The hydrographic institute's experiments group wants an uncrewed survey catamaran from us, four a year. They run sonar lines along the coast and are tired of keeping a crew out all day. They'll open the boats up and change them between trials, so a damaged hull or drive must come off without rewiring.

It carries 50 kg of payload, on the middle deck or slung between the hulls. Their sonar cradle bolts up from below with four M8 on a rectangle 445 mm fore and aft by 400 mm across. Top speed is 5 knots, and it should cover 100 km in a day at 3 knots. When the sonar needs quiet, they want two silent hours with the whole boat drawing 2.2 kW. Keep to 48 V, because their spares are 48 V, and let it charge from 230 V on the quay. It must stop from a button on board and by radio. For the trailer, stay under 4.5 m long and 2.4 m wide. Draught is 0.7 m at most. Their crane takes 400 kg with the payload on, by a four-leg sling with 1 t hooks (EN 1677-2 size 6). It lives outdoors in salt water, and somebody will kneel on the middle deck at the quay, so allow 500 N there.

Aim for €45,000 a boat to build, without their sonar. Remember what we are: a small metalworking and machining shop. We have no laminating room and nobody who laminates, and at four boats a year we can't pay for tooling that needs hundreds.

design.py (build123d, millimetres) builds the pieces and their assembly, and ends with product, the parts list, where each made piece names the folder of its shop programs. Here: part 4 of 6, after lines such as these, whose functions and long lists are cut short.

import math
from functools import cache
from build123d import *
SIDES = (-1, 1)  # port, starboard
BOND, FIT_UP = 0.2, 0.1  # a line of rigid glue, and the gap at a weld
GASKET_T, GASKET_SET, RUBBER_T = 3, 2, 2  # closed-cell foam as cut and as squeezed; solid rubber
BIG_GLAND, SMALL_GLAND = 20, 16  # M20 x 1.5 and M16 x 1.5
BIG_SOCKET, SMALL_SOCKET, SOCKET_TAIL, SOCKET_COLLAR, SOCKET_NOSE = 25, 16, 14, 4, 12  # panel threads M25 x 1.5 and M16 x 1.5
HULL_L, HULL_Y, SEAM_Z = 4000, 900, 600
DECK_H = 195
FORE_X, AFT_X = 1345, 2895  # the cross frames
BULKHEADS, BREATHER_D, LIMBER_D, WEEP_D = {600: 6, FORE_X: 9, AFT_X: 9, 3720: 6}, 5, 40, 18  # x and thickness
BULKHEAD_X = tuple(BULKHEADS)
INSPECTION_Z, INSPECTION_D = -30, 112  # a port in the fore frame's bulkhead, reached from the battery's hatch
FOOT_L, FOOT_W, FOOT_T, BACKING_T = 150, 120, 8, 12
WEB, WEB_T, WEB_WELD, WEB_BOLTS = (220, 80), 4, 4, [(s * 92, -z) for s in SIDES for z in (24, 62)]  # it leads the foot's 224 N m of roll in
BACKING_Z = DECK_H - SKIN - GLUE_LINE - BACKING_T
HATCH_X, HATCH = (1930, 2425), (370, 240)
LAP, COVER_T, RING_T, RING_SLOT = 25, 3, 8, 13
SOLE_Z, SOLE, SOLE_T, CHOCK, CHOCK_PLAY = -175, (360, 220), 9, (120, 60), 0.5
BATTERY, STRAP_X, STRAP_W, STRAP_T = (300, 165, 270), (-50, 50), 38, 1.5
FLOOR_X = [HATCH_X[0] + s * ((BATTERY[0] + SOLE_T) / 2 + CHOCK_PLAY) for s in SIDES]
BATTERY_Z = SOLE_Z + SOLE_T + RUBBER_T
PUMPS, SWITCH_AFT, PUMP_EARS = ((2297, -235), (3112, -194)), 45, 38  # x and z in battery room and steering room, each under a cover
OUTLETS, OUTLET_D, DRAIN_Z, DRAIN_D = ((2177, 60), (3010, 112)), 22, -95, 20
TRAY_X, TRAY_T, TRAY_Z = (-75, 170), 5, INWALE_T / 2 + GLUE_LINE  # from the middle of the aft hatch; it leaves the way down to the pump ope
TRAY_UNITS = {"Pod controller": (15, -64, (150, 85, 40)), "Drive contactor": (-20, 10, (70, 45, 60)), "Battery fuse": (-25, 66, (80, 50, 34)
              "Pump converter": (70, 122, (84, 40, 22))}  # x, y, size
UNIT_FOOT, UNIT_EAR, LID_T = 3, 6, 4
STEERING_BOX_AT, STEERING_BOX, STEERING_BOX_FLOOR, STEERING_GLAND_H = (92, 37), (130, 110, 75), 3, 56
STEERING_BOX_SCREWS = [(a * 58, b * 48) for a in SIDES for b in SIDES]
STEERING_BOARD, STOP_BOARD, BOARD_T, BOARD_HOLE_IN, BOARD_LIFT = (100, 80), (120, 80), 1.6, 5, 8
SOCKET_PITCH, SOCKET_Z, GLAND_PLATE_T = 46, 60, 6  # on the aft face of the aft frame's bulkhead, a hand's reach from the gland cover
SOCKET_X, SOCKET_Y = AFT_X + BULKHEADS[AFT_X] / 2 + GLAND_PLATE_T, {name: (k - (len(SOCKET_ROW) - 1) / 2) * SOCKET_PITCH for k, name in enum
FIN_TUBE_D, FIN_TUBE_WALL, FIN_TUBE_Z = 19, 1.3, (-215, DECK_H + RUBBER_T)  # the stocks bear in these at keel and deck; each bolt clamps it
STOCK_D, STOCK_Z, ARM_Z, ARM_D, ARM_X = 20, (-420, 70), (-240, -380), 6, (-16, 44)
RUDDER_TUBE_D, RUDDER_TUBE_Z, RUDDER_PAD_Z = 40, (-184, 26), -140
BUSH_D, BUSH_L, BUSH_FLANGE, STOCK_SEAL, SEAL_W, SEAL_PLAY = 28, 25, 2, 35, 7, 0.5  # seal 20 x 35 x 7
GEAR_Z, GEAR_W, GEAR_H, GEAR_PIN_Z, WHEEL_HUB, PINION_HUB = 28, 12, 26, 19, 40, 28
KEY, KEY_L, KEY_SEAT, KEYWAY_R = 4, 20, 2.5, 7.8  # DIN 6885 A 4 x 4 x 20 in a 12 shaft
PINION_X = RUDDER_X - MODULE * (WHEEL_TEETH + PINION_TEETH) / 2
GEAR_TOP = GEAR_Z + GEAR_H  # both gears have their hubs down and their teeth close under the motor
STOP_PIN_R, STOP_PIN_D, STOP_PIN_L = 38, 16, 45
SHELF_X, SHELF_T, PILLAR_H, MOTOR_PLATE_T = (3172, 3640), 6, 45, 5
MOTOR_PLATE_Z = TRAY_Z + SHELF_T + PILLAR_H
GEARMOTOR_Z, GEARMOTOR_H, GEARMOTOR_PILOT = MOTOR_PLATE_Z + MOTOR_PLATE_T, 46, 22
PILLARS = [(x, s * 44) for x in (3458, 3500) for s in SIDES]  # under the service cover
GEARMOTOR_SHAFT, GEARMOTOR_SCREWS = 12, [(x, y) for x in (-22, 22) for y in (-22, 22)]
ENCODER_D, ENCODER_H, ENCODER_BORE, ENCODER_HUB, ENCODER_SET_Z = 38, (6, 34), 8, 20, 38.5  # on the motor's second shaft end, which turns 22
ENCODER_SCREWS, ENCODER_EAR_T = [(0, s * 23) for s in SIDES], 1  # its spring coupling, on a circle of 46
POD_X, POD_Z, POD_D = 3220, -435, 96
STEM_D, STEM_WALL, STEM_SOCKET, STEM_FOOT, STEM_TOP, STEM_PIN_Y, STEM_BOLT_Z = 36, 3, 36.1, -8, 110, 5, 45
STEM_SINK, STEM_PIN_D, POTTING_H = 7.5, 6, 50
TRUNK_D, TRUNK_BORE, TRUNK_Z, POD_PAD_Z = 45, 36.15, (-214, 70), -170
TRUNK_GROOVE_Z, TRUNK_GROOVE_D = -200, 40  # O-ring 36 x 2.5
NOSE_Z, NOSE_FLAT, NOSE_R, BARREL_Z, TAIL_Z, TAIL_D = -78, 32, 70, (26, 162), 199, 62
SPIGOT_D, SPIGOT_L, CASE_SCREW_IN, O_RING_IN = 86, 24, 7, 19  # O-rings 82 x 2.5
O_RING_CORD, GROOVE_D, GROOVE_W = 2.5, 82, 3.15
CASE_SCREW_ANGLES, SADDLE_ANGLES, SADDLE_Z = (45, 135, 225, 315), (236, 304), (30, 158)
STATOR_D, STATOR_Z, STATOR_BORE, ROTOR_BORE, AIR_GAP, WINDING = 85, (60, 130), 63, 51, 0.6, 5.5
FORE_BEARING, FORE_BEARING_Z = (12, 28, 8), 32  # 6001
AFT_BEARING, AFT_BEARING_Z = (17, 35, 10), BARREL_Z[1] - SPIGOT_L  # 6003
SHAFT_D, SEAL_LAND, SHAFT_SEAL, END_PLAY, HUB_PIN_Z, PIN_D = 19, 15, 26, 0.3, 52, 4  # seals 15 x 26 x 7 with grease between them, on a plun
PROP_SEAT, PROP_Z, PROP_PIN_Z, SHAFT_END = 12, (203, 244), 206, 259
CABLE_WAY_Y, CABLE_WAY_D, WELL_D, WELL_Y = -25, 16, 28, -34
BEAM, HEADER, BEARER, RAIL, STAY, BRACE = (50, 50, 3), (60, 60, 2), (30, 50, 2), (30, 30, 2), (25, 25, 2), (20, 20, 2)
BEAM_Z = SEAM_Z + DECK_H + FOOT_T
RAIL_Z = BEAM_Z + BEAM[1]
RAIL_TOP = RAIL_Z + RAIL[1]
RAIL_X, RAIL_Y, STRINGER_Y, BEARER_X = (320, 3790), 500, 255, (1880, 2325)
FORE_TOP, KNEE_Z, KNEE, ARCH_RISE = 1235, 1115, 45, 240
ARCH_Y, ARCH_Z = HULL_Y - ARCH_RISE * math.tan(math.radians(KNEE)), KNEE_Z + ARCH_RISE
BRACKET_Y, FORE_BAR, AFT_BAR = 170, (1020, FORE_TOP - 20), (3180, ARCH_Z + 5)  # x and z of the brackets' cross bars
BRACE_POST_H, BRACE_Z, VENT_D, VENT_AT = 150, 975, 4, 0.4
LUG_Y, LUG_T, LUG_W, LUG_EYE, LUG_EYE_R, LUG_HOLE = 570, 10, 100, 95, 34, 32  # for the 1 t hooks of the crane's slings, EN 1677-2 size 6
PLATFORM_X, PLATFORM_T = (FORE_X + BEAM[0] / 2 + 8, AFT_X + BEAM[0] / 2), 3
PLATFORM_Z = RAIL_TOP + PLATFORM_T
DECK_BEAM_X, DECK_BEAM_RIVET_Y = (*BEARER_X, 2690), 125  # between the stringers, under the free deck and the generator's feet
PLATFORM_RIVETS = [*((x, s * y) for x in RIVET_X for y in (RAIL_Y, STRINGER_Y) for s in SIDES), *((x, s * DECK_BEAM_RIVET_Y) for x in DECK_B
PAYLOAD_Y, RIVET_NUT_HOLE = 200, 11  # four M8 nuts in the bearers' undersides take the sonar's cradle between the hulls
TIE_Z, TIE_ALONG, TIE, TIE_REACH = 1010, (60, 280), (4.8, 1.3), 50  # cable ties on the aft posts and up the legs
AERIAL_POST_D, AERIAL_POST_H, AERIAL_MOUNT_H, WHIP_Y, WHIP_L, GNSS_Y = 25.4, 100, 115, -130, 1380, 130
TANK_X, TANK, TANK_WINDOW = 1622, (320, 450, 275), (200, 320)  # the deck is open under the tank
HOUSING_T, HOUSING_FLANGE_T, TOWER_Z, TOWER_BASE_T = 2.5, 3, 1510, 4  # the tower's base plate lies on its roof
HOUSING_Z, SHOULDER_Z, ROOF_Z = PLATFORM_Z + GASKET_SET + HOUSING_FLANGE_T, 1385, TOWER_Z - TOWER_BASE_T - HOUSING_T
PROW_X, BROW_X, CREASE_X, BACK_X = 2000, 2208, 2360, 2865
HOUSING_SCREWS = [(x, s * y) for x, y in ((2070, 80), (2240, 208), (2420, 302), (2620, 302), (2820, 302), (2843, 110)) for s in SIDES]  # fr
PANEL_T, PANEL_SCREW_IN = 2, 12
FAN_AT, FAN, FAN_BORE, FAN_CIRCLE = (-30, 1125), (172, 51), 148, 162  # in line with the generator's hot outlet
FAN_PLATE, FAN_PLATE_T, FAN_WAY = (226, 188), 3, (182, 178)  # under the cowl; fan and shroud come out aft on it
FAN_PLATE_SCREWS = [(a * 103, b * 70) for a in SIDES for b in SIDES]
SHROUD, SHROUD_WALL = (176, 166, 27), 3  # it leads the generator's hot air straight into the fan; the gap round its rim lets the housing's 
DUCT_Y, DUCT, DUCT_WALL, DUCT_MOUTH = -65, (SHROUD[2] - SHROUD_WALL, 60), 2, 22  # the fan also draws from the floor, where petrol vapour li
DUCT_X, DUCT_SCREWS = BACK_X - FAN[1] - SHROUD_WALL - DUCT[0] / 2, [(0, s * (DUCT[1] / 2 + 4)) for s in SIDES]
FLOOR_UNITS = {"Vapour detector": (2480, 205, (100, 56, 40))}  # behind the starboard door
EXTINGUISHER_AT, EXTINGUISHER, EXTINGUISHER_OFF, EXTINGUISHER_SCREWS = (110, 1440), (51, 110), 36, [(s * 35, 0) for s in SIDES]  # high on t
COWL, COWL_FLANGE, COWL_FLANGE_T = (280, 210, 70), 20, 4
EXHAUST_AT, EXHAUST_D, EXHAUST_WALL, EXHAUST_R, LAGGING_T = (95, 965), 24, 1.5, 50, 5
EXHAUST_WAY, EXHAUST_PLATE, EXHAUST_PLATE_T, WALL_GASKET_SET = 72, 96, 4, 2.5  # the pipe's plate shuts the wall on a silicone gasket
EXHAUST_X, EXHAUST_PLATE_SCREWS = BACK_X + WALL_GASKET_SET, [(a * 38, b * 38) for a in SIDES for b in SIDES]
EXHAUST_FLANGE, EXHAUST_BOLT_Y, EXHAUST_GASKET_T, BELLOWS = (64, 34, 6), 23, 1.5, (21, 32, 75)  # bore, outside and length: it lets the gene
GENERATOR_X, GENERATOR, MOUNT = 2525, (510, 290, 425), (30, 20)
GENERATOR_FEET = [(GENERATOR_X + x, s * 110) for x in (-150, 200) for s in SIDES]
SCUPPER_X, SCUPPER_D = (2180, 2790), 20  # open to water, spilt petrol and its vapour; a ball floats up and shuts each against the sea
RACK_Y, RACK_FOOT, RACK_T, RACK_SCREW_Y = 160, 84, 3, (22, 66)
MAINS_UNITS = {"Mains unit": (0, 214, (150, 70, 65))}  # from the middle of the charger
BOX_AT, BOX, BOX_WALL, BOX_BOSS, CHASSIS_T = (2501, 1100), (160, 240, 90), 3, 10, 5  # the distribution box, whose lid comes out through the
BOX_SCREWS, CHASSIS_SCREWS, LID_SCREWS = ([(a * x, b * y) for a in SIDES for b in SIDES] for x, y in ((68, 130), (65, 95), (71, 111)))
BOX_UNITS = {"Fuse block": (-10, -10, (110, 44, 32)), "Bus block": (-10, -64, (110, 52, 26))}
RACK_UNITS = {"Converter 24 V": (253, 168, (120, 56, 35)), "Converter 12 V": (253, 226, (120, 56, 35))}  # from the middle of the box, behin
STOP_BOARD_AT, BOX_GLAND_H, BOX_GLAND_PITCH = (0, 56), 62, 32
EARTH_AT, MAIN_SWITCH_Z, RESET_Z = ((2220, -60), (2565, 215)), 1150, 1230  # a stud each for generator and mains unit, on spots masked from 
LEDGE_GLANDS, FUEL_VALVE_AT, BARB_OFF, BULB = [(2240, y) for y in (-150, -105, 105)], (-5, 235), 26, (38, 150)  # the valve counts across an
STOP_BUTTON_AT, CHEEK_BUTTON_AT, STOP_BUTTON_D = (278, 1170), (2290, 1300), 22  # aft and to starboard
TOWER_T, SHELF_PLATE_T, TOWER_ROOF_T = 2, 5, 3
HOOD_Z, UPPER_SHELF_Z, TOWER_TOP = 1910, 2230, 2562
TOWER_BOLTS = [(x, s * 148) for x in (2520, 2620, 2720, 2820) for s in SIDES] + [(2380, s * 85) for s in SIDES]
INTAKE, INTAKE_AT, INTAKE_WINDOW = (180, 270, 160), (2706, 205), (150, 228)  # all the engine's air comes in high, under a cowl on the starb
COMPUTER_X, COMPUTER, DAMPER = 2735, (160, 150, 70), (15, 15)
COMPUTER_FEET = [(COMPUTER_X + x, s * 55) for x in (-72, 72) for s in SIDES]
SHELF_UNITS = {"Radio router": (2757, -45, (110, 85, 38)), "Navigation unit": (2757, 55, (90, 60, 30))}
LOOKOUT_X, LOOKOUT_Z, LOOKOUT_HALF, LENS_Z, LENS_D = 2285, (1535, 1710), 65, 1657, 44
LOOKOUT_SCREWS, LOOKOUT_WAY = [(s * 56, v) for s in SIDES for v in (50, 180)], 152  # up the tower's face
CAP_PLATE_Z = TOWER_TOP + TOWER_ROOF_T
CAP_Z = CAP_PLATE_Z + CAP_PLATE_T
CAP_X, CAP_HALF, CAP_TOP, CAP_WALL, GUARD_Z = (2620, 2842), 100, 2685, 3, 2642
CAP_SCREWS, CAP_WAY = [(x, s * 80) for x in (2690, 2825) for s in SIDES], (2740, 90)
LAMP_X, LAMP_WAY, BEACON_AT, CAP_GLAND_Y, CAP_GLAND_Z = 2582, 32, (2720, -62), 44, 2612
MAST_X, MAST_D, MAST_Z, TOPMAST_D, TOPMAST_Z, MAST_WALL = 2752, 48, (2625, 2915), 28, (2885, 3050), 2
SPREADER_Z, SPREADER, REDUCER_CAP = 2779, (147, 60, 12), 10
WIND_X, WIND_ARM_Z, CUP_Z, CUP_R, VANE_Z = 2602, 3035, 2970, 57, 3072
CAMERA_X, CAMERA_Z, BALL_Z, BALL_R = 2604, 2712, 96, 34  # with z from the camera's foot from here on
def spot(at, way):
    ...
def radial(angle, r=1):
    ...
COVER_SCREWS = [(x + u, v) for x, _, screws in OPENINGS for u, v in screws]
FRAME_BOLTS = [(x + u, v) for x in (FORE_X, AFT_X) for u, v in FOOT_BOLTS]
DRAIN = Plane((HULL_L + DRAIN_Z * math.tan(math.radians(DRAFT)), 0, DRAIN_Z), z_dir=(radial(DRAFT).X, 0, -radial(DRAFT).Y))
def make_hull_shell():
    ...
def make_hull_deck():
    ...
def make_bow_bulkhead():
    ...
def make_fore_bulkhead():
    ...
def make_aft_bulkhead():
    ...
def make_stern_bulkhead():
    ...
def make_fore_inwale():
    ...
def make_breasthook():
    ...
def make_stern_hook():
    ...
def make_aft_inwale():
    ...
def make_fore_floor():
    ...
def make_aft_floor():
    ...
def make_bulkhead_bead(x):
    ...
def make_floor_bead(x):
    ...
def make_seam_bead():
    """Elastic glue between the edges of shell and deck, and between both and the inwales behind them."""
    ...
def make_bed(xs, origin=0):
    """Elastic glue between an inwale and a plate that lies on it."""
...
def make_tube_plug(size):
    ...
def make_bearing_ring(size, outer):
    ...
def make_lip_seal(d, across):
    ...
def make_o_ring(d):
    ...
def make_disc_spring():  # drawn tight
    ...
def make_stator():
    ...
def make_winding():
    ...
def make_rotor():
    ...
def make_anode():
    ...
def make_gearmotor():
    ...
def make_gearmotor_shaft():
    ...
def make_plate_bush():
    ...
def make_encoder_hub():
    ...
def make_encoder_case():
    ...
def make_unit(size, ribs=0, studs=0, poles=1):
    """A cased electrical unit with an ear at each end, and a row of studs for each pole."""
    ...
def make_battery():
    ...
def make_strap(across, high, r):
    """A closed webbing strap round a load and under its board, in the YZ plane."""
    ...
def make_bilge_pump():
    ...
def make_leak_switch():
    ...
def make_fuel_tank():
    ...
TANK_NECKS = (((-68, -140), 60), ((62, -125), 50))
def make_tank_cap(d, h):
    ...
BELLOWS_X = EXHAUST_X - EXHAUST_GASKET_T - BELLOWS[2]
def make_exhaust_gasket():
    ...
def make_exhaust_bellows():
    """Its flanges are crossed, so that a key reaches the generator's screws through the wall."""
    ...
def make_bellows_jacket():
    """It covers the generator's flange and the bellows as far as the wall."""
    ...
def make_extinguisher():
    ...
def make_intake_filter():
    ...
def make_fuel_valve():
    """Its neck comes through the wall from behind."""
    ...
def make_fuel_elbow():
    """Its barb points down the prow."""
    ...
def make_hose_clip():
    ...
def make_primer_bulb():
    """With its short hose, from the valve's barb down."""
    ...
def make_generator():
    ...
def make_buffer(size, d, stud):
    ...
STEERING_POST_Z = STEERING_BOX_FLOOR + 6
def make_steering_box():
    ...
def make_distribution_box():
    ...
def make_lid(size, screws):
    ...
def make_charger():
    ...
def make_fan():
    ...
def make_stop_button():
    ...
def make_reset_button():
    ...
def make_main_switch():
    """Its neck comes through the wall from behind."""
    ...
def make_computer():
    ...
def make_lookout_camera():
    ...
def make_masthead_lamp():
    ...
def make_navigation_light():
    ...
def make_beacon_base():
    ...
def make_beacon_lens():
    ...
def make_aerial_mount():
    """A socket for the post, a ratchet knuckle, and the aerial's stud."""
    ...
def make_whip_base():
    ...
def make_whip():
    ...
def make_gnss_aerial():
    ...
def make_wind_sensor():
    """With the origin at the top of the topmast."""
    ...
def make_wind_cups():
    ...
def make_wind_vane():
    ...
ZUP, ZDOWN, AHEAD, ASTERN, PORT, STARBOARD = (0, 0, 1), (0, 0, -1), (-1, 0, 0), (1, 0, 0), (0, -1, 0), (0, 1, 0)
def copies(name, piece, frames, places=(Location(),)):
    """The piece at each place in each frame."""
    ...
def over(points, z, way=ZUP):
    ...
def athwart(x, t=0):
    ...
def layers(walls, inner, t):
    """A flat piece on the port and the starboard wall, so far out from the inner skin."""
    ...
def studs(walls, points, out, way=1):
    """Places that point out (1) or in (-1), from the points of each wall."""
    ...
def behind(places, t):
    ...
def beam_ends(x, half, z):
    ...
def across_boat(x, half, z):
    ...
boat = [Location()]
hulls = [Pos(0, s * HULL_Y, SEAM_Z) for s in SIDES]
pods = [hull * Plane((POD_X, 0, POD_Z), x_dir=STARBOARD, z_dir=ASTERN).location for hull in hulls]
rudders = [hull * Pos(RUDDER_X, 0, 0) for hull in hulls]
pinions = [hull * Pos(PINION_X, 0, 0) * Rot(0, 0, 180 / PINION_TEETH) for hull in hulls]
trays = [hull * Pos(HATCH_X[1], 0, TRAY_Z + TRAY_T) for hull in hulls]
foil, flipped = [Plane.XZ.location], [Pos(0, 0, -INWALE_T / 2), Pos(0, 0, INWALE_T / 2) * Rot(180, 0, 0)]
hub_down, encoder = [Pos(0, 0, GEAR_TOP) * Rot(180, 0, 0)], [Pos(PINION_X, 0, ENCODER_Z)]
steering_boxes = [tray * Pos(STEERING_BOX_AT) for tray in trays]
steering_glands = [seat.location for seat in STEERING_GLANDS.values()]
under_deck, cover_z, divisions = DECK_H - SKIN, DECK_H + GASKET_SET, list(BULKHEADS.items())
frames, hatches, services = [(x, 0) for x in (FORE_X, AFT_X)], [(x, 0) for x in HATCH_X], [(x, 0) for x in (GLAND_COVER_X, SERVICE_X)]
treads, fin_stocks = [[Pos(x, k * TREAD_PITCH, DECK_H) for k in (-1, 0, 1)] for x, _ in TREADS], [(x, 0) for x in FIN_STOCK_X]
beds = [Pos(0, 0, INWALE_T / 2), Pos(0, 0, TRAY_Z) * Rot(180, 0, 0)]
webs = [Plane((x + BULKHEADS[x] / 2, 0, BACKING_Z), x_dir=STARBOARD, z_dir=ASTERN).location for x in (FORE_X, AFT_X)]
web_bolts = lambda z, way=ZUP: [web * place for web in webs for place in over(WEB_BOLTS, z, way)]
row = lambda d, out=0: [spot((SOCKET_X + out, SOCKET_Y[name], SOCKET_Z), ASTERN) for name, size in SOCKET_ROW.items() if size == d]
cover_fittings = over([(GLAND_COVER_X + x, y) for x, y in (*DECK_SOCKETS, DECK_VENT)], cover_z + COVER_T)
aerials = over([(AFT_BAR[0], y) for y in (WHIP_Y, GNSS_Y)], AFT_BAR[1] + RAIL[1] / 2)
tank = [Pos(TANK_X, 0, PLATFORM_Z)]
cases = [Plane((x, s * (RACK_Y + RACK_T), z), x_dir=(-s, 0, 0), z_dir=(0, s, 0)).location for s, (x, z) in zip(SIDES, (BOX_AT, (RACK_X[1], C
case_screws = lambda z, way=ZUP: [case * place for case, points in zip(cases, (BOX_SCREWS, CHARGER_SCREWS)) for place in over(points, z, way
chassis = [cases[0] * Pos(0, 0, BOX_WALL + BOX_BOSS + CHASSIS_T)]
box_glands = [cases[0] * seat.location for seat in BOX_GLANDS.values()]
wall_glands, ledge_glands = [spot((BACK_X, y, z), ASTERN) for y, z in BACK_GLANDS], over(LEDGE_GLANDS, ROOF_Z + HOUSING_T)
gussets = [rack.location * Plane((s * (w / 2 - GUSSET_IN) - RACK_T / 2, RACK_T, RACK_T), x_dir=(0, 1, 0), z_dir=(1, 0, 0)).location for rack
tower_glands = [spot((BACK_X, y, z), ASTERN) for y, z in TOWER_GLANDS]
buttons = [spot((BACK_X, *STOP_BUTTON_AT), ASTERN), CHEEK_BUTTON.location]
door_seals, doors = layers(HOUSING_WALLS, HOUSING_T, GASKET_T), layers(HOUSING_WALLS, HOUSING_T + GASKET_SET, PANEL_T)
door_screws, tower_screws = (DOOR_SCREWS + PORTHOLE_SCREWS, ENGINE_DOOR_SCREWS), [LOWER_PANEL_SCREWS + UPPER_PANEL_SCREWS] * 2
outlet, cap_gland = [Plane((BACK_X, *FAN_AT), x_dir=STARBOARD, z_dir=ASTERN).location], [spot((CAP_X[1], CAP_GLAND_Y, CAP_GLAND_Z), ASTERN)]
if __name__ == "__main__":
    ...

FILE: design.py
    lower_panels = layers(TOWER_WALLS, TOWER_T + GASKET_SET, PANEL_T)
    intake = [lower_panels[1] * Pos(INTAKE_AT) * Rot(0, 180, 0)]
    fan, extinguisher = ([Plane((x, *at), x_dir=PORT, z_dir=AHEAD).location] for x, at in ((BACK_X, FAN_AT), (BACK_X - HOUSING_T, EXTINGUISHER_AT)))
    duct = [Pos(DUCT_X, DUCT_Y, PLATFORM_Z)]
    bulb = [FUEL_VALVE.location * spot((0, -14, BARB_OFF), (0, -1, 0))]
    camera, lights = [Pos(CAMERA_X, 0, CAMERA_Z)], [seat.location for seat in LIGHT_SEATS]
    key_x = GEARMOTOR_SHAFT / 2 - KEY_SEAT
    legs = [(Vector(AFT_X, s * HULL_Y, KNEE_Z), Vector(0, s * (ARCH_Y - HULL_Y), ARCH_RISE).normalized()) for s in SIDES]
    ties = [Plane(at, x_dir=ASTERN, z_dir=way).location for knee, leg in legs for at, way in (((knee.X, knee.Y, TIE_Z), ZUP), *((knee + leg * along, leg) for along in TIE_ALONG))]
    exhaust = [Pos(EXHAUST_X, *EXHAUST_AT)]
    bellows, exhaust_face = ([Plane((x, *EXHAUST_AT), x_dir=STARBOARD, z_dir=ASTERN).location] for x in (BELLOWS_X, EXHAUST_X))
    unit = lambda units, name, z=0: [Pos(*units[name][:2], z)]

    assembly = Compound(children=[
        *copies("Hull shell", make_hull_shell(), hulls),  # Hull shell
        *copies("Hull deck", make_hull_deck(), hulls),  # Hull deck
        *copies("Seam bead", make_seam_bead(), hulls),  # Seam bead
        *copies("Bow bulkhead", make_bow_bulkhead(), hulls, athwart(*divisions[0])),  # Bow bulkhead
        *copies("Fore bulkhead", make_fore_bulkhead(), hulls, athwart(*divisions[1])),  # Fore bulkhead
        *copies("Aft bulkhead", make_aft_bulkhead(), hulls, athwart(*divisions[2])),  # Aft bulkhead
        *copies("Stern bulkhead", make_stern_bulkhead(), hulls, athwart(*divisions[3])),  # Stern bulkhead
        *copies("Bow bead", make_bulkhead_bead(BULKHEAD_X[0]), hulls, athwart(BULKHEAD_X[0])),  # Bow bead
        *copies("Fore bead", make_bulkhead_bead(FORE_X), hulls, athwart(FORE_X)),  # Fore bead
        *copies("Aft bead", make_bulkhead_bead(AFT_X), hulls, athwart(AFT_X)),  # Aft bead
        *copies("Stern bead", make_bulkhead_bead(BULKHEAD_X[-1]), hulls, athwart(BULKHEAD_X[-1])),  # Stern bead
        *copies("Inspection port", make_inspection_port(), hulls, [spot((FORE_X + BULKHEADS[FORE_X] / 2, 0, INSPECTION_Z), ASTERN)]),  # Inspection port
        *copies("Fore inwale", make_fore_inwale(), hulls, flipped),  # Fore inwale
        *copies("Aft inwale", make_aft_inwale(), hulls, flipped),  # Aft inwale
        *copies("Breasthook", make_breasthook(), hulls, flipped[:1]),  # Breasthook
        *copies("Stern hook", make_stern_hook(), hulls, flipped[:1]),  # Stern hook
        *copies("Fore floor", make_fore_floor(), hulls, athwart(FLOOR_X[0], SOLE_T)),  # Fore floor
        *copies("Aft floor", make_aft_floor(), hulls, athwart(FLOOR_X[1], SOLE_T)),  # Aft floor
        *copies("Fore floor bead", make_floor_bead(FLOOR_X[0]), hulls, athwart(FLOOR_X[0])),  # Fore floor bead
        *copies("Aft floor bead", make_floor_bead(FLOOR_X[1]), hulls, athwart(FLOOR_X[1])),  # Aft floor bead
        *copies("Battery sole", make_battery_sole(), hulls, over(hatches[:1], SOLE_Z)),  # Battery sole
        *copies("Battery mat", make_battery_mat(), hulls, over(hatches[:1], SOLE_Z + SOLE_T)),  # Battery mat
        *copies("Battery", make_battery(), hulls, over(hatches[:1], BATTERY_Z)),  # Battery
        *copies("Battery strap", make_strap(BATTERY[1], BATTERY_Z + BATTERY[2] - SOLE_Z, 0.5), hulls, [Pos(HATCH_X[0] + x, 0, SOLE_Z) for x in STRAP_X]),  # Battery strap
        *copies("Fin socket", make_fin_socket(), hulls),  # Fin socket
        *copies("Pod pad", make_pod_pad(), hulls),  # Pod pad
        *copies("Rudder pad", make_rudder_pad(), hulls),  # Rudder pad
        *copies("Pump pad", make_pump_pad(), hulls),  # Pump pad
        *copies("Aft pump pad", make_aft_pump_pad(), hulls),  # Aft pump pad
        *copies("Bilge pump", make_bilge_pump(), hulls, [Pos(x, 0, z) for x, z in PUMPS]),  # Bilge pump
        *copies("Leak switch", make_leak_switch(), hulls, [Pos(x + SWITCH_AFT, 0, z) * Rot(0, 0, 90) for x, z in PUMPS]),  # Leak switch
        *copies("Pump screw", make_screw("TAPPING", 4.2, 13), hulls, [place for x, z in PUMPS for place in over(pump_screws(x), z + UNIT_FOOT)]),  # Pump screw
        *copies("Bilge outlet", make_skin_fitting(OUTLET_D, 30, 16), hulls, over(OUTLETS, DECK_H)),  # Bilge outlet
        *copies("Drain plug", make_skin_fitting(DRAIN_D, 16, 0), hulls, [DRAIN.offset(FIT_UP).location]),  # Drain plug
        *copies("Backing plate", make_backing_plate(), hulls, over(frames, BACKING_Z)),  # Backing plate
        *copies("Backing web", make_backing_web(), hulls, webs),  # Backing web
        *copies("Web bolt", make_screw("ISO4017", 8, 30), hulls, web_bolts(WEB_T)),  # Web bolt
        *copies("Web washer", make_washer(8), hulls, web_bolts(-BULKHEADS[FORE_X], ZDOWN)),  # Web washer
        *copies("Web nut", make_lock_nut(8), hulls, web_bolts(-BULKHEADS[FORE_X] - WASHERS[8][2], ZDOWN)),  # Web nut
        *copies("Hatch ring", make_hatch_ring(), hulls, over(hatches, under_deck - RING_T)),  # Hatch ring
        *copies("Hatch gasket", make_hatch_gasket(), hulls, over(hatches, DECK_H)),  # Hatch gasket
        *copies("Hatch cover", make_hatch_cover(), hulls, over(hatches, cover_z)),  # Hatch cover
        *copies("Service ring", make_service_ring(), hulls, over(services, under_deck - RING_T)),  # Service ring
        *copies("Service gasket", make_service_gasket(), hulls, over(services, DECK_H)),  # Service gasket
        *copies("Gland cover", make_gland_cover(), hulls, over(services[:1], cover_z)),  # Gland cover
        *copies("Service cover", make_service_cover(), hulls, over(services[1:], cover_z)),  # Service cover
        *copies("Cover washer", make_washer(5), hulls, over(COVER_SCREWS, cover_z + COVER_T)),  # Cover washer
        *copies("Cover screw", make_screw("ISO7380", 5, 20), hulls, over(COVER_SCREWS, cover_z + COVER_T + WASHERS[5][2])),  # Cover screw
        *copies("Deck socket", make_socket(BIG_SOCKET), hulls, cover_fittings[:2]),  # Deck socket
        *copies("Deck socket nut", make_back_nut(BIG_SOCKET), hulls, behind(cover_fittings[:2], COVER_T)),  # Deck socket nut
        *copies("Deck plug", make_plug(BIG_SOCKET, angled=True), hulls, [place * Pos(0, 0, SOCKET_COLLAR) for place in cover_fittings[:2]]),  # Deck plug
        *copies("Deck vent", make_deck_vent(), hulls, cover_fittings[2:]),  # Deck vent
        *copies("Deck vent nut", make_back_nut(BIG_GLAND), hulls, behind(cover_fittings[2:], COVER_T)),  # Deck vent nut
        *copies("Fore tread", make_fore_tread(), hulls, treads[0][::2]),  # Fore tread
        *copies("Fin tread", make_fin_tread(), hulls, treads[0][1:2]),  # Fin tread
        *copies("Middle tread", make_middle_tread(), hulls, treads[1]),  # Middle tread
        *copies("Aft tread", make_aft_tread(), hulls, treads[2]),  # Aft tread
        *copies("Gland plate", make_gland_plate(), hulls, [Plane.YZ.offset(SOCKET_X - GLAND_PLATE_T).location * Pos(0, SOCKET_Z)]),  # Gland plate
        *copies("Power socket", make_socket(BIG_SOCKET), hulls, row(BIG_SOCKET)),  # Power socket
        *copies("Small socket", make_socket(SMALL_SOCKET), hulls, row(SMALL_SOCKET)),  # Small socket
        *copies("Power plug", make_plug(BIG_SOCKET), hulls, row(BIG_SOCKET, SOCKET_COLLAR)),  # Power plug
        *copies("Small plug", make_plug(SMALL_SOCKET), hulls, row(SMALL_SOCKET, SOCKET_COLLAR)),  # Small plug
        *copies("Tray bed", make_bed(TRAY_X, HATCH_X[1]), hulls, beds),  # Tray bed
        *copies("Drive tray", make_drive_tray(), trays, [Pos(0, 0, -TRAY_T)]),  # Drive tray
        *copies("Pod controller", make_unit(TRAY_UNITS["Pod controller"][2], ribs=8), trays, unit(TRAY_UNITS, "Pod controller")),  # Pod controller
        *copies("Drive contactor", make_unit(TRAY_UNITS["Drive contactor"][2], studs=2), trays, unit(TRAY_UNITS, "Drive contactor")),  # Drive contactor
        *copies("Battery fuse", make_unit(TRAY_UNITS["Battery fuse"][2], studs=2, poles=2), trays, unit(TRAY_UNITS, "Battery fuse")),  # Battery fuse
        *copies("Pump converter", make_unit(TRAY_UNITS["Pump converter"][2], ribs=4), trays, unit(TRAY_UNITS, "Pump converter")),  # Pump converter
        *copies("Tray screw", make_screw("ISO4762", 4, 8), trays, over(ears(TRAY_UNITS), UNIT_FOOT)),  # Tray screw
        *copies("Steering box", make_steering_box(), steering_boxes),  # Steering box
        *copies("Steering box screw", make_screw("ISO4762", 4, 12), steering_boxes, over(STEERING_BOX_SCREWS, -TRAY_T, ZDOWN)),  # Steering box screw
        *copies("Steering gland", make_gland(SMALL_GLAND), steering_boxes, steering_glands),  # Steering gland
        *copies("Steering gland nut", make_back_nut(SMALL_GLAND), steering_boxes, behind(steering_glands, BOX_WALL)),  # Steering gland nut
        *copies("Steering board", make_steering_board(), steering_boxes, [Pos(0, 0, STEERING_POST_Z)]),  # Steering board
        *copies("Steering board screw", make_screw("ISO4762", 3, 6), steering_boxes, over(board_posts(STEERING_BOARD), STEERING_POST_Z + BOARD_T)),  # Steering board screw
        *copies("Steering lid", make_lid(STEERING_BOX, STEERING_BOX_SCREWS), steering_boxes, [Pos(0, 0, STEERING_BOX[2])]),  # Steering lid
        *copies("Steering lid screw", make_screw("ISO4762", 4, 12), steering_boxes, over(STEERING_BOX_SCREWS, STEERING_BOX[2] + LID_T)),  # Steering lid screw

        *copies("Port fin half", make_port_fin_half(), hulls, foil),  # Port fin half
        *copies("Starboard fin half", make_starboard_fin_half(), hulls, foil),  # Starboard fin half
        *copies("Fin stock", make_fin_stock(), hulls, over(fin_stocks, FIN_TUBE_Z[1])),  # Fin stock
        *copies("Fin tube", make_fin_tube(), hulls, over(fin_stocks, FIN_TUBE_Z[0])),  # Fin tube
        *copies("Fin tube bead", make_fin_tube_bead(), hulls, over(fin_stocks, under_deck)),  # Fin tube bead
        *copies("Fin washer", make_washer(12), hulls, over(fin_stocks, FIN_TUBE_Z[1])),  # Fin washer
        *copies("Fin bolt", make_screw("ISO4017", 12, 25), hulls, over(fin_stocks, FIN_TUBE_Z[1] + WASHERS[12][2])),  # Fin bolt

        *copies("Rudder tube", make_rudder_tube(), rudders),  # Rudder tube
        *copies("Lower bush", make_lower_bush(), rudders, [Pos(0, 0, RUDDER_TUBE_Z[0])]),  # Lower bush
        *copies("Upper bush", make_upper_bush(), rudders, [Pos(0, 0, UPPER_BUSH_Z)]),  # Upper bush
        *copies("Stock seal", make_lip_seal(STOCK_D, STOCK_SEAL), rudders, [spot((0, 0, RUDDER_TUBE_Z[1]), ZDOWN)]),  # Stock seal
        *copies("Rudder stock", make_rudder_stock(), rudders),  # Rudder stock
        *copies("Stock arm", make_pin(ARM_D, ARM_X[1] - ARM_X[0]), rudders, [spot((ARM_X[0], 0, z), ASTERN) for z in ARM_Z]),  # Stock arm
        *copies("Port rudder half", make_port_rudder_half(), rudders, foil),  # Port rudder half
        *copies("Starboard rudder half", make_starboard_rudder_half(), rudders, foil),  # Starboard rudder half
        *copies("Thrust washer", make_thrust_washer(), rudders, [Pos(0, 0, RUDDER_TUBE_Z[1])]),  # Thrust washer
        *copies("Rudder wheel", make_rudder_wheel(), rudders, hub_down),  # Rudder wheel
        *copies("Wheel bolt", make_screw("ISO4762", 6, 40), rudders, [spot((-WHEEL_HUB / 2, 0, GEAR_TOP - GEAR_PIN_Z), AHEAD)]),  # Wheel bolt
        *copies("Stop pin", make_pin(STOP_PIN_D, STOP_PIN_L), rudders, [Pos(0, -STOP_PIN_R, GEAR_TOP - STOP_PIN_L)]),  # Stop pin
        *copies("Shelf bed", make_bed(SHELF_X), hulls, beds),  # Shelf bed
        *copies("Drive shelf", make_drive_shelf(), hulls, [Pos(0, 0, TRAY_Z)]),  # Drive shelf
        *copies("Motor pillar", make_standoff(6, 10, PILLAR_H, 8), hulls, over(PILLARS, TRAY_Z + SHELF_T)),  # Motor pillar
        *copies("Motor plate", make_motor_plate(), hulls, [Pos(0, 0, MOTOR_PLATE_Z)]),  # Motor plate
        *copies("Plate bush", make_plate_bush(), rudders, [spot((0, 0, MOTOR_PLATE_Z), ZDOWN)]),  # Plate bush
        *copies("Pillar screw", make_screw("ISO4762", 6, 16), hulls, over(PILLARS, GEARMOTOR_Z)),  # Pillar screw
        *copies("Rudder gearmotor", make_gearmotor(), hulls, [Pos(PINION_X, 0, GEARMOTOR_Z) * Rot(180, 0, 0)]),  # Rudder gearmotor
        *copies("Gearmotor shaft", make_gearmotor_shaft(), pinions, [Pos(0, 0, GEARMOTOR_Z) * Rot(180, 0, 0)]),  # Gearmotor shaft
        *copies("Pinion key", make_key(), pinions, [Plane((key_x, 0, GEAR_Z + GEAR_H / 2), x_dir=ZUP, z_dir=ASTERN).location]),  # Pinion key
        *copies("Gearmotor screw", make_screw("ISO7380", 6, 16), hulls, over([(PINION_X + x, y) for x, y in GEARMOTOR_SCREWS], MOTOR_PLATE_Z, ZDOWN)),  # Gearmotor screw
        *copies("Rudder pinion", make_rudder_pinion(), pinions, hub_down),  # Rudder pinion
        *copies("Pinion set screw", make_screw("ISO4026", 5, 6), pinions, [spot((key_x + KEY + 6, 0, GEAR_TOP - GEAR_PIN_Z), ASTERN)]),  # Pinion set screw
        *copies("Rudder encoder hub", make_encoder_hub(), hulls, encoder),  # Rudder encoder hub
        *copies("Encoder set screw", make_screw("ISO4026", 4, 6), hulls, [encoder[0] * spot(radial(a, ENCODER_BORE / 2 + 5.99) + (0, 0, ENCODER_SET_Z), radial(a)) for a in (0, 90)]),  # Encoder set screw
        *copies("Rudder encoder case", make_encoder_case(), hulls, encoder),  # Rudder encoder case
        *copies("Encoder screw", make_screw("ISO4762", 3, 6), hulls, [encoder[0] * place for place in over(ENCODER_SCREWS, ENCODER_EAR_T)]),  # Encoder screw

        *copies("Stem trunk", make_stem_trunk(), hulls, [Pos(POD_X, 0, 0)]),  # Stem trunk
        *copies("Stem O-ring", make_o_ring(STEM_D), hulls, [Pos(POD_X, 0, TRUNK_GROOVE_Z)]),  # Stem O-ring
        *copies("Pod stem", make_pod_stem(), hulls, [Pos(POD_X, 0, 0)]),  # Pod stem
        *copies("Stem potting", make_stem_potting(), pods),  # Stem potting
        *copies("Cable bush", make_cable_bush(), pods, [Pos(0, CABLE_WAY_Y, FORE_SEAT)]),  # Cable bush
        *copies("Stem bolt", make_screw("ISO4017", 6, 55), hulls, [spot((POD_X, -TRUNK_D / 2, STEM_BOLT_Z), PORT)]),  # Stem bolt
        *copies("Stem nut", make_lock_nut(6), hulls, [spot((POD_X, TRUNK_D / 2, STEM_BOLT_Z), STARBOARD)]),  # Stem nut
        *copies("Stem pin", make_pin(STEM_PIN_D, 90), pods, [spot((-45, STEM_PIN_Y, 0), (1, 0, 0))]),  # Stem pin
        *copies("Stem fairing", make_stem_fairing(), pods),  # Stem fairing
        *copies("Pod nose", make_pod_nose(), pods),  # Pod nose
        *copies("Pod barrel", make_pod_barrel(), pods),  # Pod barrel
        *copies("Pod tail", make_pod_tail(), pods),  # Pod tail
        *copies("Case O-ring", make_o_ring(GROOVE_D), pods, [Pos(0, 0, BARREL_Z[0] + O_RING_IN), Pos(0, 0, BARREL_Z[1] - O_RING_IN)]),  # Case O-ring
        *copies("Case screw", make_screw("ISO10642", 4, 12), pods, [spot(at, -way) for z in CASE_SCREW_Z for at, way in round_pod(CASE_SCREW_ANGLES, z, CASE_SCREW_SEAT)]),  # Case screw
        *copies("Pod stator", make_stator(), pods),  # Pod stator
        *copies("Pod winding", make_winding(), pods, [spot((0, 0, STATOR_Z[0]), ZDOWN), Pos(0, 0, STATOR_Z[1])]),  # Pod winding
        *copies("Pod rotor", make_rotor(), pods),  # Pod rotor
        *copies("Rotor hub", make_rotor_hub(), pods),  # Rotor hub
        *copies("Propeller shaft", make_propeller_shaft(), pods),  # Propeller shaft
        *copies("Hub pin", make_pin(PIN_D, 30), pods, [spot((-15, 0, HUB_PIN_Z), (1, 0, 0))]),  # Hub pin
        *copies("Fore bearing inner ring", make_bearing_ring(FORE_BEARING, False), pods, [Pos(0, 0, FORE_BEARING_Z)]),  # Fore bearing inner ring
        *copies("Fore bearing outer ring", make_bearing_ring(FORE_BEARING, True), pods, [Pos(0, 0, FORE_BEARING_Z)]),  # Fore bearing outer ring
        *copies("Aft bearing inner ring", make_bearing_ring(AFT_BEARING, False), pods, [Pos(0, 0, AFT_BEARING_Z)]),  # Aft bearing inner ring
        *copies("Aft bearing outer ring", make_bearing_ring(AFT_BEARING, True), pods, [Pos(0, 0, AFT_BEARING_Z)]),  # Aft bearing outer ring
        *copies("Shaft seal", make_lip_seal(SEAL_LAND, SHAFT_SEAL), pods, [Pos(0, 0, TAIL_Z - k * SEAL_W) for k in (2, 1)]),  # Shaft seal
        *copies("Propeller washer", make_washer(12), pods, [Pos(0, 0, PROP_WASHER_Z)]),  # Propeller washer
        *copies("Drive pin", make_pin(PIN_D, 30), pods, [spot((-15, 0, PROP_PIN_Z), (1, 0, 0))]),  # Drive pin
        *copies("Propeller", make_propeller(), pods),  # Propeller
        *copies("Disc spring", make_disc_spring(), pods, [Pos(0, 0, PROP_Z[1])]),  # Disc spring
        *copies("Propeller nut", make_lock_nut(10), pods, [Pos(0, 0, PROP_Z[1] + 1.1)]),  # Propeller nut
        *copies("Skeg", make_skeg(), pods),  # Skeg
        *copies("Anode", make_anode(), pods, [spot((0, 0, NOSE_Z), ZDOWN)]),  # Anode
        *copies("Anode screw", make_screw("ISO4762", 5, 16), pods, [spot((0, 0, NOSE_Z - 4), ZDOWN)]),  # Anode screw

        *copies("Frame foot", make_frame_foot(), hulls, over(frames, DECK_H)),  # Frame foot
        *copies("Foot spacer", make_foot_spacer(), hulls, over(FRAME_BOLTS, BACKING_Z + BACKING_T)),  # Foot spacer
        *copies("Foot washer", make_washer(10), hulls, over(FRAME_BOLTS, DECK_H + FOOT_T)),  # Foot washer
        *copies("Foot bolt", make_screw("ISO4017", 10, 35), hulls, over(FRAME_BOLTS, DECK_H + FOOT_T + WASHERS[10][2])),  # Foot bolt
        *copies("Cross beam", make_cross_beam(), [across_boat(x, HULL_Y - BEAM[0] / 2, BEAM_Z + BEAM[1] / 2) for x in (FORE_X, AFT_X)]),  # Cross beam
        *copies("Fore post", make_fore_post(), [member((FORE_X, s * HULL_Y, BEAM_Z), (FORE_X, s * HULL_Y, FORE_TOP), (0, s, 0)) for s in SIDES]),  # Fore post
        *copies("Fore top beam", make_fore_top_beam(), [across_boat(FORE_X, HULL_Y + HEADER[0] / 2, FORE_TOP - HEADER[1] / 2)]),  # Fore top beam
        *copies("Aft post", make_aft_post(), [member((AFT_X, s * HULL_Y, BEAM_Z), (AFT_X, s * HULL_Y, KNEE_Z), (0, s, 0)) for s in SIDES]),  # Aft post
        *copies("Arch leg", make_arch_leg(), [member((AFT_X, s * HULL_Y, KNEE_Z), (AFT_X, s * ARCH_Y, ARCH_Z)) for s in SIDES]),  # Arch leg
        *copies("Aft top beam", make_aft_top_beam(), [across_boat(AFT_X, ARCH_Y, ARCH_Z)]),  # Aft top beam
        *copies("Rail", make_rail(), [Pos(RAIL_X[0], s * RAIL_Y, RAIL_Z + RAIL[1] / 2) for s in SIDES]),  # Rail
        *copies("Stringer", make_stringer(), [Pos(FORE_X, s * STRINGER_Y, RAIL_Z + RAIL[1] / 2) for s in SIDES]),  # Stringer
        *copies("End rail", make_end_rail(), [across_boat(x, RAIL_Y + RAIL[0] / 2, END_RAIL_Z) for x in END_RAIL_X]),  # End rail
        *copies("Bearer", make_bearer(), [across_boat(x, RAIL_Y + RAIL[0] / 2, RAIL_Z - BEARER[1] / 2) for x in BEARER_X]),  # Bearer

        *copies("Payload nut", make_rivet_nut(), over([(x, s * PAYLOAD_Y) for x in BEARER_X for s in SIDES], RAIL_Z - BEARER[1], ZDOWN)),  # Payload nut
        *copies("Deck beam", make_deck_beam(), [across_boat(x, STRINGER_Y - RAIL[0] / 2, RAIL_Z + RAIL[1] / 2) for x in DECK_BEAM_X]),  # Deck beam
        *copies("Fore bracket arm", make_fore_bracket_arm(), [Pos(FORE_BAR[0] + RAIL[0] / 2, s * BRACKET_Y, FORE_BAR[1]) for s in SIDES]),  # Fore bracket arm
        *copies("Aft bracket arm", make_aft_bracket_arm(), [Pos(AFT_X + BEAM[0] / 2, s * BRACKET_Y, AFT_BAR[1]) for s in SIDES]),  # Aft bracket arm
        *copies("Bracket bar", make_bracket_bar(), [across_boat(x, BRACKET_Y + RAIL[0] / 2, z) for x, z in (FORE_BAR, AFT_BAR)]),  # Bracket bar
        *copies("Brace post", make_brace_post(), [member((FORE_X, 0, RAIL_Z), (FORE_X, 0, FORE_TOP), AHEAD)]),  # Brace post
        *copies("Fore stay", make_fore_stay(), [member(*FORE_STAY)]),  # Fore stay
        *copies("Aft stay", make_aft_stay(), [member(*AFT_STAY)]),  # Aft stay
        *copies("Brace", make_brace(), [member(*BRACE_RUN)]),  # Brace
        *copies("Aerial post", make_aerial_post(), aerials),  # Aerial post
        *copies("Lifting lug", make_lifting_lug(), [Plane.YZ.offset(x).location for x in (FORE_X + BEAM[0] / 2, AFT_X - BEAM[0] / 2 - LUG_T)], [Pos(s * LUG_Y, RAIL_Z) for s in SIDES]),  # Lifting lug
        *copies("Rail plug", make_tube_plug(RAIL), [*(p for x in END_RAIL_X for p in beam_ends(x, RAIL_Y + RAIL[0] / 2, END_RAIL_Z))]),  # Rail plug
        *copies("Bar plug", make_tube_plug(RAIL), [*(p for x, z in (FORE_BAR, AFT_BAR) for p in beam_ends(x, BRACKET_Y + RAIL[0] / 2, z)),
                                                   *(spot((x, s * y, RAIL_Z + RAIL[1] / 2), way) for ends, y in ((RAIL_X, RAIL_Y), ((FORE_X, AFT_X), STRINGER_Y)) for x, way in zip(ends, (AHEAD, ASTERN)) for s in SIDES),
                                                   Pos(FORE_X, 0, RAIL_Z + BRACE_POST_H)]),  # Bar plug
        *copies("Bearer plug", make_tube_plug(BEARER), [p for x in BEARER_X for p in beam_ends(x, RAIL_Y + RAIL[0] / 2, RAIL_Z - BEARER[1] / 2)]),  # Bearer plug
        *copies("Top beam plug", make_tube_plug(HEADER), beam_ends(FORE_X, HULL_Y + HEADER[0] / 2, FORE_TOP - HEADER[1] / 2)),  # Top beam plug
        *copies("Cable tie", make_cable_tie(), ties),  # Cable tie
        *copies("Aerial mount", make_aerial_mount(), aerials, [Pos(0, 0, AERIAL_POST_H)]),  # Aerial mount
        *copies("Whip base", make_whip_base(), aerials[:1], [Pos(0, 0, AERIAL_POST_H + AERIAL_MOUNT_H)]),  # Whip base
        *copies("Whip", make_whip(), aerials[:1], [Pos(0, 0, AERIAL_POST_H + AERIAL_MOUNT_H + 100)]),  # Whip
        *copies("GNSS aerial", make_gnss_aerial(), aerials[1:], [Pos(0, 0, AERIAL_POST_H + AERIAL_MOUNT_H)]),  # GNSS aerial
        *copies("Centre deck", make_centre_deck(), [Pos(0, 0, RAIL_TOP)]),  # Centre deck
        *copies("Deck rivet", make_rivet_body(), over(PLATFORM_RIVETS, PLATFORM_Z)),  # Deck rivet
        *copies("Rivet mandrel", make_rivet_mandrel(), over(PLATFORM_RIVETS, PLATFORM_Z)),  # Rivet mandrel
        *copies("Scupper", make_scupper(), [Pos(x, 0, PLATFORM_Z) for x in SCUPPER_X]),  # Scupper
        *copies("Earth bolt", make_screw("ISO7380", 6, 16), over(EARTH_AT, RAIL_TOP, ZDOWN)),  # Earth bolt
        *copies("Earth washer", make_toothed_washer(), over(EARTH_AT, PLATFORM_Z)),  # Earth washer
        *copies("Earth tag", make_earth_tag(), [Pos(*at, PLATFORM_Z + TOOTHED_T) for at in EARTH_AT]),  # Earth tag
        *copies("Earth nut", make_lock_nut(6), over(EARTH_AT, PLATFORM_Z + TOOTHED_T + TAG_T)),  # Earth nut
        *copies("Fuel tank", make_fuel_tank(), tank),  # Fuel tank
        *copies("Filler cap", make_tank_cap(TANK_NECKS[0][1], 42), tank, over([TANK_NECKS[0][0]], TANK[2])),  # Filler cap
        *copies("Fuel gauge", make_tank_cap(TANK_NECKS[1][1], 62), tank, over([TANK_NECKS[1][0]], TANK[2])),  # Fuel gauge
        *copies("Tank strap", make_strap(TANK[0], TANK[2] + PLATFORM_T, 45), tank, [Pos(0, 0, -PLATFORM_T) * Rot(0, 0, 90)]),  # Tank strap

        *copies("Generator", make_generator(), [Pos(GENERATOR_X, 0, PLATFORM_Z + MOUNT[1])]),  # Generator
        *copies("Generator mount", make_buffer(MOUNT, 8, 20), over(GENERATOR_FEET, PLATFORM_Z + MOUNT[1], ZDOWN)),  # Generator mount
        *copies("Mount bolt", make_screw("ISO4017", 8, 12), over(GENERATOR_FEET, RAIL_TOP, ZDOWN)),  # Mount bolt
        *copies("Exhaust pipe", make_exhaust_pipe(), exhaust),  # Exhaust pipe
        *copies("Exhaust flange", make_exhaust_flange(), exhaust_face),  # Exhaust flange
        *copies("Exhaust bellows", make_exhaust_bellows(), bellows),  # Exhaust bellows
        *copies("Exhaust gasket", make_exhaust_gasket(), bellows, [Pos(0, 0, -EXHAUST_GASKET_T) * Rot(0, 0, 90), Pos(0, 0, BELLOWS[2])]),  # Exhaust gasket
        *copies("Bellows screw", make_screw("ISO4762", 6, 20), bellows, over([at[::-1] for at in EXHAUST_BOLTS], EXHAUST_FLANGE[2])),  # Bellows screw
        *copies("Bellows jacket", make_bellows_jacket(), bellows),  # Bellows jacket
        *copies("Exhaust screw", make_screw("ISO4762", 6, 12), exhaust_face, over(EXHAUST_BOLTS, EXHAUST_PLATE_T)),  # Exhaust screw
        *copies("Wall gasket", make_wall_gasket(), exhaust_face, [Pos(0, 0, -WALL_GASKET_SET)]),  # Wall gasket
        *copies("Wall screw", make_screw("ISO7380", 5, 12), exhaust_face, over(EXHAUST_PLATE_SCREWS, EXHAUST_PLATE_T)),  # Wall screw
        *copies("Wall clinch nut", make_clinch_nut(), exhaust_face, over(EXHAUST_PLATE_SCREWS, -WALL_GASKET_SET - HOUSING_T, ZDOWN)),  # Wall clinch nut
        *copies("Exhaust lagging", make_exhaust_lagging(), exhaust),  # Exhaust lagging
        *copies("Vapour duct", make_vapour_duct(), duct),  # Vapour duct
        *copies("Duct screw", make_screw("TAPPING", 4.2, 13), duct, over(DUCT_SCREWS, -PLATFORM_T, ZDOWN)),  # Duct screw
        *copies("Vapour detector", make_unit(FLOOR_UNITS["Vapour detector"][2], ribs=3), unit(FLOOR_UNITS, "Vapour detector", PLATFORM_Z)),  # Vapour detector
        *copies("Detector screw", make_screw("ISO4762", 4, 8), over(ears(FLOOR_UNITS), PLATFORM_Z + UNIT_FOOT)),  # Detector screw
        *copies("Detector clinch nut", make_clinch_nut(4), over(ears(FLOOR_UNITS), RAIL_TOP, ZDOWN)),  # Detector clinch nut
        *copies("Box rack", make_box_rack(), [RACKS[0].location]),  # Box rack
        *copies("Charger rack", make_charger_rack(), [RACKS[1].location]),  # Charger rack
        *copies("Rack gusset", make_rack_gusset(), gussets),  # Rack gusset
        *copies("Rack bolt", make_screw("ISO7380", 6, 12), over(RACK_BOLTS, RAIL_TOP, ZDOWN)),  # Rack bolt
        *copies("Rack nut", make_clinch_nut(6), over(RACK_BOLTS, PLATFORM_Z + RACK_T)),  # Rack nut
        *copies("Rack clinch nut", make_clinch_nut(), case_screws(-RACK_T, ZDOWN)),  # Rack clinch nut
        *copies("Rack screw", make_screw("ISO7380", 5, 10), case_screws(UNIT_FOOT)),  # Rack screw
        *copies("Charger", make_charger(), cases[1:]),  # Charger
        *copies("Mains unit", make_unit(MAINS_UNITS["Mains unit"][2]), cases[1:], unit(MAINS_UNITS, "Mains unit")),  # Mains unit
        *copies("Mains clinch nut", make_clinch_nut(4), cases[1:], over(ears(MAINS_UNITS), -RACK_T, ZDOWN)),  # Mains clinch nut
        *copies("Mains screw", make_screw("ISO4762", 4, 8), cases[1:], over(ears(MAINS_UNITS), UNIT_FOOT)),  # Mains screw
        *copies("Converter 24 V", make_unit(RACK_UNITS["Converter 24 V"][2], ribs=5), cases[:1], unit(RACK_UNITS, "Converter 24 V")),  # Converter 24 V
        *copies("Converter 12 V", make_unit(RACK_UNITS["Converter 12 V"][2], ribs=5), cases[:1], unit(RACK_UNITS, "Converter 12 V")),  # Converter 12 V
        *copies("Converter clinch nut", make_clinch_nut(4), cases[:1], over(ears(RACK_UNITS), -RACK_T, ZDOWN)),  # Converter clinch nut
        *copies("Converter screw", make_screw("ISO4762", 4, 8), cases[:1], over(ears(RACK_UNITS), UNIT_FOOT)),  # Converter screw
        *copies("Distribution box", make_distribution_box(), cases[:1]),  # Distribution box
        *copies("Box lid", make_lid(BOX, LID_SCREWS), cases[:1], [Pos(0, 0, BOX[2])]),  # Box lid
        *copies("Lid screw", make_screw("ISO4762", 4, 12), cases[:1], over(LID_SCREWS, BOX[2] + LID_T)),  # Lid screw
        *copies("Box gland", make_gland(BIG_GLAND), box_glands),  # Box gland
        *copies("Box gland nut", make_back_nut(BIG_GLAND), behind(box_glands, BOX_WALL)),  # Box gland nut
        *copies("Box chassis", make_box_chassis(), chassis, [Pos(0, 0, -CHASSIS_T)]),  # Box chassis
        *copies("Chassis screw", make_screw("ISO4762", 4, 12), chassis, over(CHASSIS_SCREWS, 0)),  # Chassis screw
        *copies("Fuse block", make_unit(BOX_UNITS["Fuse block"][2], studs=4, poles=2), chassis, unit(BOX_UNITS, "Fuse block")),  # Fuse block
        *copies("Bus block", make_unit(BOX_UNITS["Bus block"][2], studs=4, poles=2), chassis, unit(BOX_UNITS, "Bus block")),  # Bus block
        *copies("Unit screw", make_screw("ISO4762", 4, 8), chassis, over(ears(BOX_UNITS), UNIT_FOOT)),  # Unit screw
        *copies("Stop board", make_stop_board(), chassis, over([STOP_BOARD_AT], BOARD_LIFT)),  # Stop board
        *copies("Stop board post", make_standoff(3, 5.5, BOARD_LIFT, 5), chassis, over(board_posts(STOP_BOARD, STOP_BOARD_AT), 0)),  # Stop board post
        *copies("Stop board screw", make_screw("ISO4762", 3, 6), chassis, over(board_posts(STOP_BOARD, STOP_BOARD_AT), BOARD_LIFT + BOARD_T)),  # Stop board screw

        *copies("Housing gasket", make_housing_gasket(), [Pos(0, 0, PLATFORM_Z)]),  # Housing gasket
        *copies("Housing flange", make_housing_flange(), [Pos(0, 0, PLATFORM_Z + GASKET_SET)]),  # Housing flange
        *copies("Housing arch", make_housing_arch(), boat),  # Housing arch
        *copies("Housing nose", make_housing_nose(), boat),  # Housing nose
        *copies("Housing back", make_housing_back(), [Plane.YZ.offset(BACK_X - HOUSING_T).location]),  # Housing back
        *copies("Flange clinch nut", make_clinch_nut(), over(HOUSING_SCREWS, HOUSING_Z)),  # Flange clinch nut
        *copies("Housing screw", make_screw("ISO7380", 5, 12), over(HOUSING_SCREWS, RAIL_TOP, ZDOWN)),  # Housing screw
        *copies("Door gasket", make_door_gasket(), door_seals[:1]),  # Door gasket
        *copies("Door", make_door(), doors[:1]),  # Door
        *copies("Small door gasket", make_small_door_gasket(), door_seals[:1]),  # Small door gasket
        *copies("Small door", make_small_door(), doors[:1]),  # Small door
        *copies("Engine door gasket", make_engine_door_gasket(), door_seals[1:]),  # Engine door gasket
        *copies("Engine door", make_engine_door(), doors[1:]),  # Engine door
        *copies("Door clinch nut", make_clinch_nut(), studs(HOUSING_WALLS, door_screws, 0, -1)),  # Door clinch nut
        *copies("Door screw", make_screw("ISO7380", 5, 12), studs(HOUSING_WALLS, door_screws, HOUSING_T + GASKET_SET + PANEL_T)),  # Door screw
        *copies("Housing gland", make_gland(BIG_GLAND), wall_glands),  # Housing gland
        *copies("Housing gland nut", make_back_nut(BIG_GLAND), behind(wall_glands, HOUSING_T)),  # Housing gland nut
        *copies("Ledge gland", make_gland(BIG_GLAND), ledge_glands),  # Ledge gland
        *copies("Ledge gland nut", make_back_nut(BIG_GLAND), behind(ledge_glands, HOUSING_T)),  # Ledge gland nut
        *copies("Fuel valve", make_fuel_valve(), [FUEL_VALVE.location]),  # Fuel valve
        *copies("Valve nut", make_back_nut(BIG_GLAND), [FUEL_VALVE.location]),  # Valve nut
        *copies("Fuel elbow", make_fuel_elbow(), [FUEL_VALVE.location]),  # Fuel elbow
        *copies("Primer bulb", make_primer_bulb(), bulb),  # Primer bulb
        *copies("Hose clip", make_hose_clip(), bulb, [Pos(0, 0, 5)]),  # Hose clip
        *copies("Emergency stop button", make_stop_button(), buttons),  # Emergency stop button
        *copies("Reset button", make_reset_button(), [RESET_BUTTON.location]),  # Reset button
        *copies("Button nut", make_back_nut(STOP_BUTTON_D), behind([*buttons, RESET_BUTTON.location], HOUSING_T)),  # Button nut
        *copies("Main switch", make_main_switch(), [MAIN_SWITCH.location]),  # Main switch
        *copies("Switch nut", make_back_nut(STOP_BUTTON_D), [MAIN_SWITCH.location]),  # Switch nut
        *copies("Extinguisher", make_extinguisher(), extinguisher),  # Extinguisher
        *copies("Extinguisher screw", make_screw("ISO7380", 5, 10), extinguisher, over(EXTINGUISHER_SCREWS, -HOUSING_T, ZDOWN)),  # Extinguisher screw
        *copies("Fan", make_fan(), fan),  # Fan
        *copies("Fan shroud", make_fan_shroud(), fan, [Pos(0, 0, FAN[1])]),  # Fan shroud
        *copies("Fan screw", make_screw("ISO4762", 4, 60), fan, [Pos(at.X, at.Y, FAN[1] + SHROUD_WALL) for at in FAN_HOLES]),  # Fan screw
        *copies("Fan plate", make_fan_plate(), outlet),  # Fan plate
        *copies("Fan clinch nut", make_clinch_nut(4), outlet, [Pos(at.X, at.Y, FAN_PLATE_T) for at in FAN_HOLES]),  # Fan clinch nut
        *copies("Fan plate screw", make_screw("ISO7380", 5, 10), outlet, over(FAN_PLATE_SCREWS, FAN_PLATE_T)),  # Fan plate screw
        *copies("Fan plate nut", make_clinch_nut(), outlet, over(FAN_PLATE_SCREWS, -HOUSING_T, ZDOWN)),  # Fan plate nut
        *copies("Air cowl", make_air_cowl(), outlet),  # Air cowl
        *copies("Cowl clinch nut", make_clinch_nut(), outlet, over(cowl_screws(COWL), -HOUSING_T, ZDOWN)),  # Cowl clinch nut
        *copies("Cowl screw", make_screw("ISO7380", 5, 10), outlet, over(cowl_screws(COWL), COWL_FLANGE_T)),  # Cowl screw

        *copies("Tower base", make_tower_base(), [Pos(0, 0, TOWER_Z - TOWER_BASE_T)]),  # Tower base
        *copies("Tower bolt", make_screw("ISO4017", 8, 20), over(TOWER_BOLTS, TOWER_Z)),  # Tower bolt
        *copies("Tower nut", make_lock_nut(8), over(TOWER_BOLTS, ROOF_Z, ZDOWN)),  # Tower nut
        *copies("Tower side", make_tower_side(), layers(TOWER_WALLS, 0, TOWER_T)),  # Tower side
        *copies("Tower back", make_tower_back(), [Plane.YZ.offset(BACK_X - TOWER_T).location]),  # Tower back
        *copies("Tower nose", make_tower_nose(), boat),  # Tower nose
        *copies("Tower hood", make_tower_hood(), [HOOD_FACE.location]),  # Tower hood
        *copies("Computer shelf", make_computer_shelf(), [Pos(0, 0, HOOD_Z - SHELF_PLATE_T)]),  # Computer shelf
        *copies("Radio shelf", make_radio_shelf(), [Pos(0, 0, UPPER_SHELF_Z - SHELF_PLATE_T)]),  # Radio shelf
        *copies("Tower roof", make_tower_roof(), [Pos(0, 0, TOWER_TOP)]),  # Tower roof
        *copies("Lower panel gasket", make_lower_panel_gasket(), layers(TOWER_WALLS, TOWER_T, GASKET_T)),  # Lower panel gasket
        *copies("Lower panel", make_lower_panel(), lower_panels[:1]),  # Lower panel
        *copies("Intake panel", make_intake_panel(), lower_panels[1:]),  # Intake panel
        *copies("Intake cowl", make_intake_cowl(), intake),  # Intake cowl
        *copies("Intake filter", make_intake_filter(), intake),  # Intake filter
        *copies("Intake clinch nut", make_clinch_nut(), intake, over(cowl_screws(INTAKE), -PANEL_T, ZDOWN)),  # Intake clinch nut
        *copies("Intake screw", make_screw("ISO7380", 5, 10), intake, over(cowl_screws(INTAKE), COWL_FLANGE_T)),  # Intake screw
        *copies("Upper panel gasket", make_upper_panel_gasket(), layers(TOWER_WALLS, TOWER_T, GASKET_T)),  # Upper panel gasket
        *copies("Upper panel", make_upper_panel(), layers(TOWER_WALLS, TOWER_T + GASKET_SET, PANEL_T)),  # Upper panel
        *copies("Panel clinch nut", make_clinch_nut(), studs(TOWER_WALLS, tower_screws, 0, -1)),  # Panel clinch nut
        *copies("Panel screw", make_screw("ISO7380", 5, 10), studs(TOWER_WALLS, tower_screws, TOWER_T + GASKET_SET + PANEL_T)),  # Panel screw
        *copies("Tower gland", make_gland(BIG_GLAND), tower_glands),  # Tower gland
        *copies("Tower gland nut", make_back_nut(BIG_GLAND), behind(tower_glands, TOWER_T)),  # Tower gland nut
        *copies("Damper", make_buffer(DAMPER, 4, 6), over(COMPUTER_FEET, HOOD_Z)),  # Damper
        *copies("Mission computer", make_computer(), [Pos(COMPUTER_X, 0, HOOD_Z + DAMPER[1])]),  # Mission computer
        *copies("Computer screw", make_screw("ISO4762", 4, 8), over(COMPUTER_FEET, HOOD_Z + DAMPER[1] + UNIT_FOOT)),  # Computer screw
        *copies("Radio router", make_unit(SHELF_UNITS["Radio router"][2], ribs=7), unit(SHELF_UNITS, "Radio router", UPPER_SHELF_Z)),  # Radio router
        *copies("Navigation unit", make_unit(SHELF_UNITS["Navigation unit"][2]), unit(SHELF_UNITS, "Navigation unit", UPPER_SHELF_Z)),  # Navigation unit
        *copies("Shelf screw", make_screw("ISO4762", 4, 8), over(ears(SHELF_UNITS), UPPER_SHELF_Z + UNIT_FOOT)),  # Shelf screw
        *copies("Lookout case", make_lookout_case(), boat),  # Lookout case
        *copies("Lookout camera", make_lookout_camera(), [spot((LOOKOUT_X + 4, 0, LENS_Z), AHEAD)]),  # Lookout camera
        *copies("Lookout screw", make_screw("TAPPING", 4.2, 13), [TOWER_FACE.location], over(LOOKOUT_SCREWS, -TOWER_T, ZDOWN)),  # Lookout screw
        *copies("Lookout grommet", make_grommet(), [TOWER_FACE.location * Pos(0, LOOKOUT_WAY)]),  # Lookout grommet

        *copies("Cap plate", make_cap_plate(), [Pos(0, 0, CAP_PLATE_Z)]),  # Cap plate
        *copies("Sensor cap", make_sensor_cap(), boat),  # Sensor cap
        *copies("Cap insert", make_insert(), over(CAP_SCREWS, CAP_Z, ZDOWN)),  # Cap insert
        *copies("Cap screw", make_screw("ISO4762", 5, 25), over(CAP_SCREWS, TOWER_TOP, ZDOWN)),  # Cap screw
        *copies("Cap gland", make_gland(BIG_GLAND), cap_gland),  # Cap gland
        *copies("Cap nut", make_back_nut(BIG_GLAND), [*behind(cap_gland, CAP_WALL), *over([BEACON_AT], CAP_TOP - CAP_WALL - 1, ZDOWN)]),  # Cap nut
        *copies("Masthead lamp", make_masthead_lamp(), [Pos(LAMP_X, 0, CAP_Z)]),  # Masthead lamp
        *copies("Port light", make_navigation_light(), lights[:1]),  # Port light
        *copies("Starboard light", make_navigation_light(), lights[1:2]),  # Starboard light
        *copies("Stern light", make_navigation_light(), lights[2:]),  # Stern light
        *copies("Light nut", make_back_nut(SMALL_GLAND), behind(lights, CAP_WALL)),  # Light nut
        *copies("Beacon base", make_beacon_base(), over([BEACON_AT], CAP_TOP)),  # Beacon base
        *copies("Beacon lens", make_beacon_lens(), over([BEACON_AT], CAP_TOP + 45)),  # Beacon lens
        *copies("Mast", make_mast(), [Pos(MAST_X, 0, MAST_Z[0])]),  # Mast
        *copies("Mast spreader", make_mast_spreader(), [Pos(MAST_X, 0, SPREADER_Z)]),  # Mast spreader
        *copies("Mast reducer", make_mast_reducer(), [Pos(MAST_X, 0, MAST_Z[1])]),  # Mast reducer
        *copies("Topmast", make_topmast(), [Pos(MAST_X, 0, TOPMAST_Z[0])]),  # Topmast
        *copies("Wind sensor", make_wind_sensor(), [Pos(MAST_X, 0, TOPMAST_Z[1])]),  # Wind sensor
        *copies("Wind sensor screw", make_screw("ISO4026", 5, 6), [spot((MAST_X + TOPMAST_D / 2 + 6, 0, TOPMAST_Z[1] - 22), ASTERN)]),  # Wind sensor screw
        *copies("Wind cups", make_wind_cups(), [Pos(WIND_X, 0, CUP_Z)]),  # Wind cups
        *copies("Wind vane", make_wind_vane(), [Pos(WIND_X, 0, VANE_Z)]),  # Wind vane
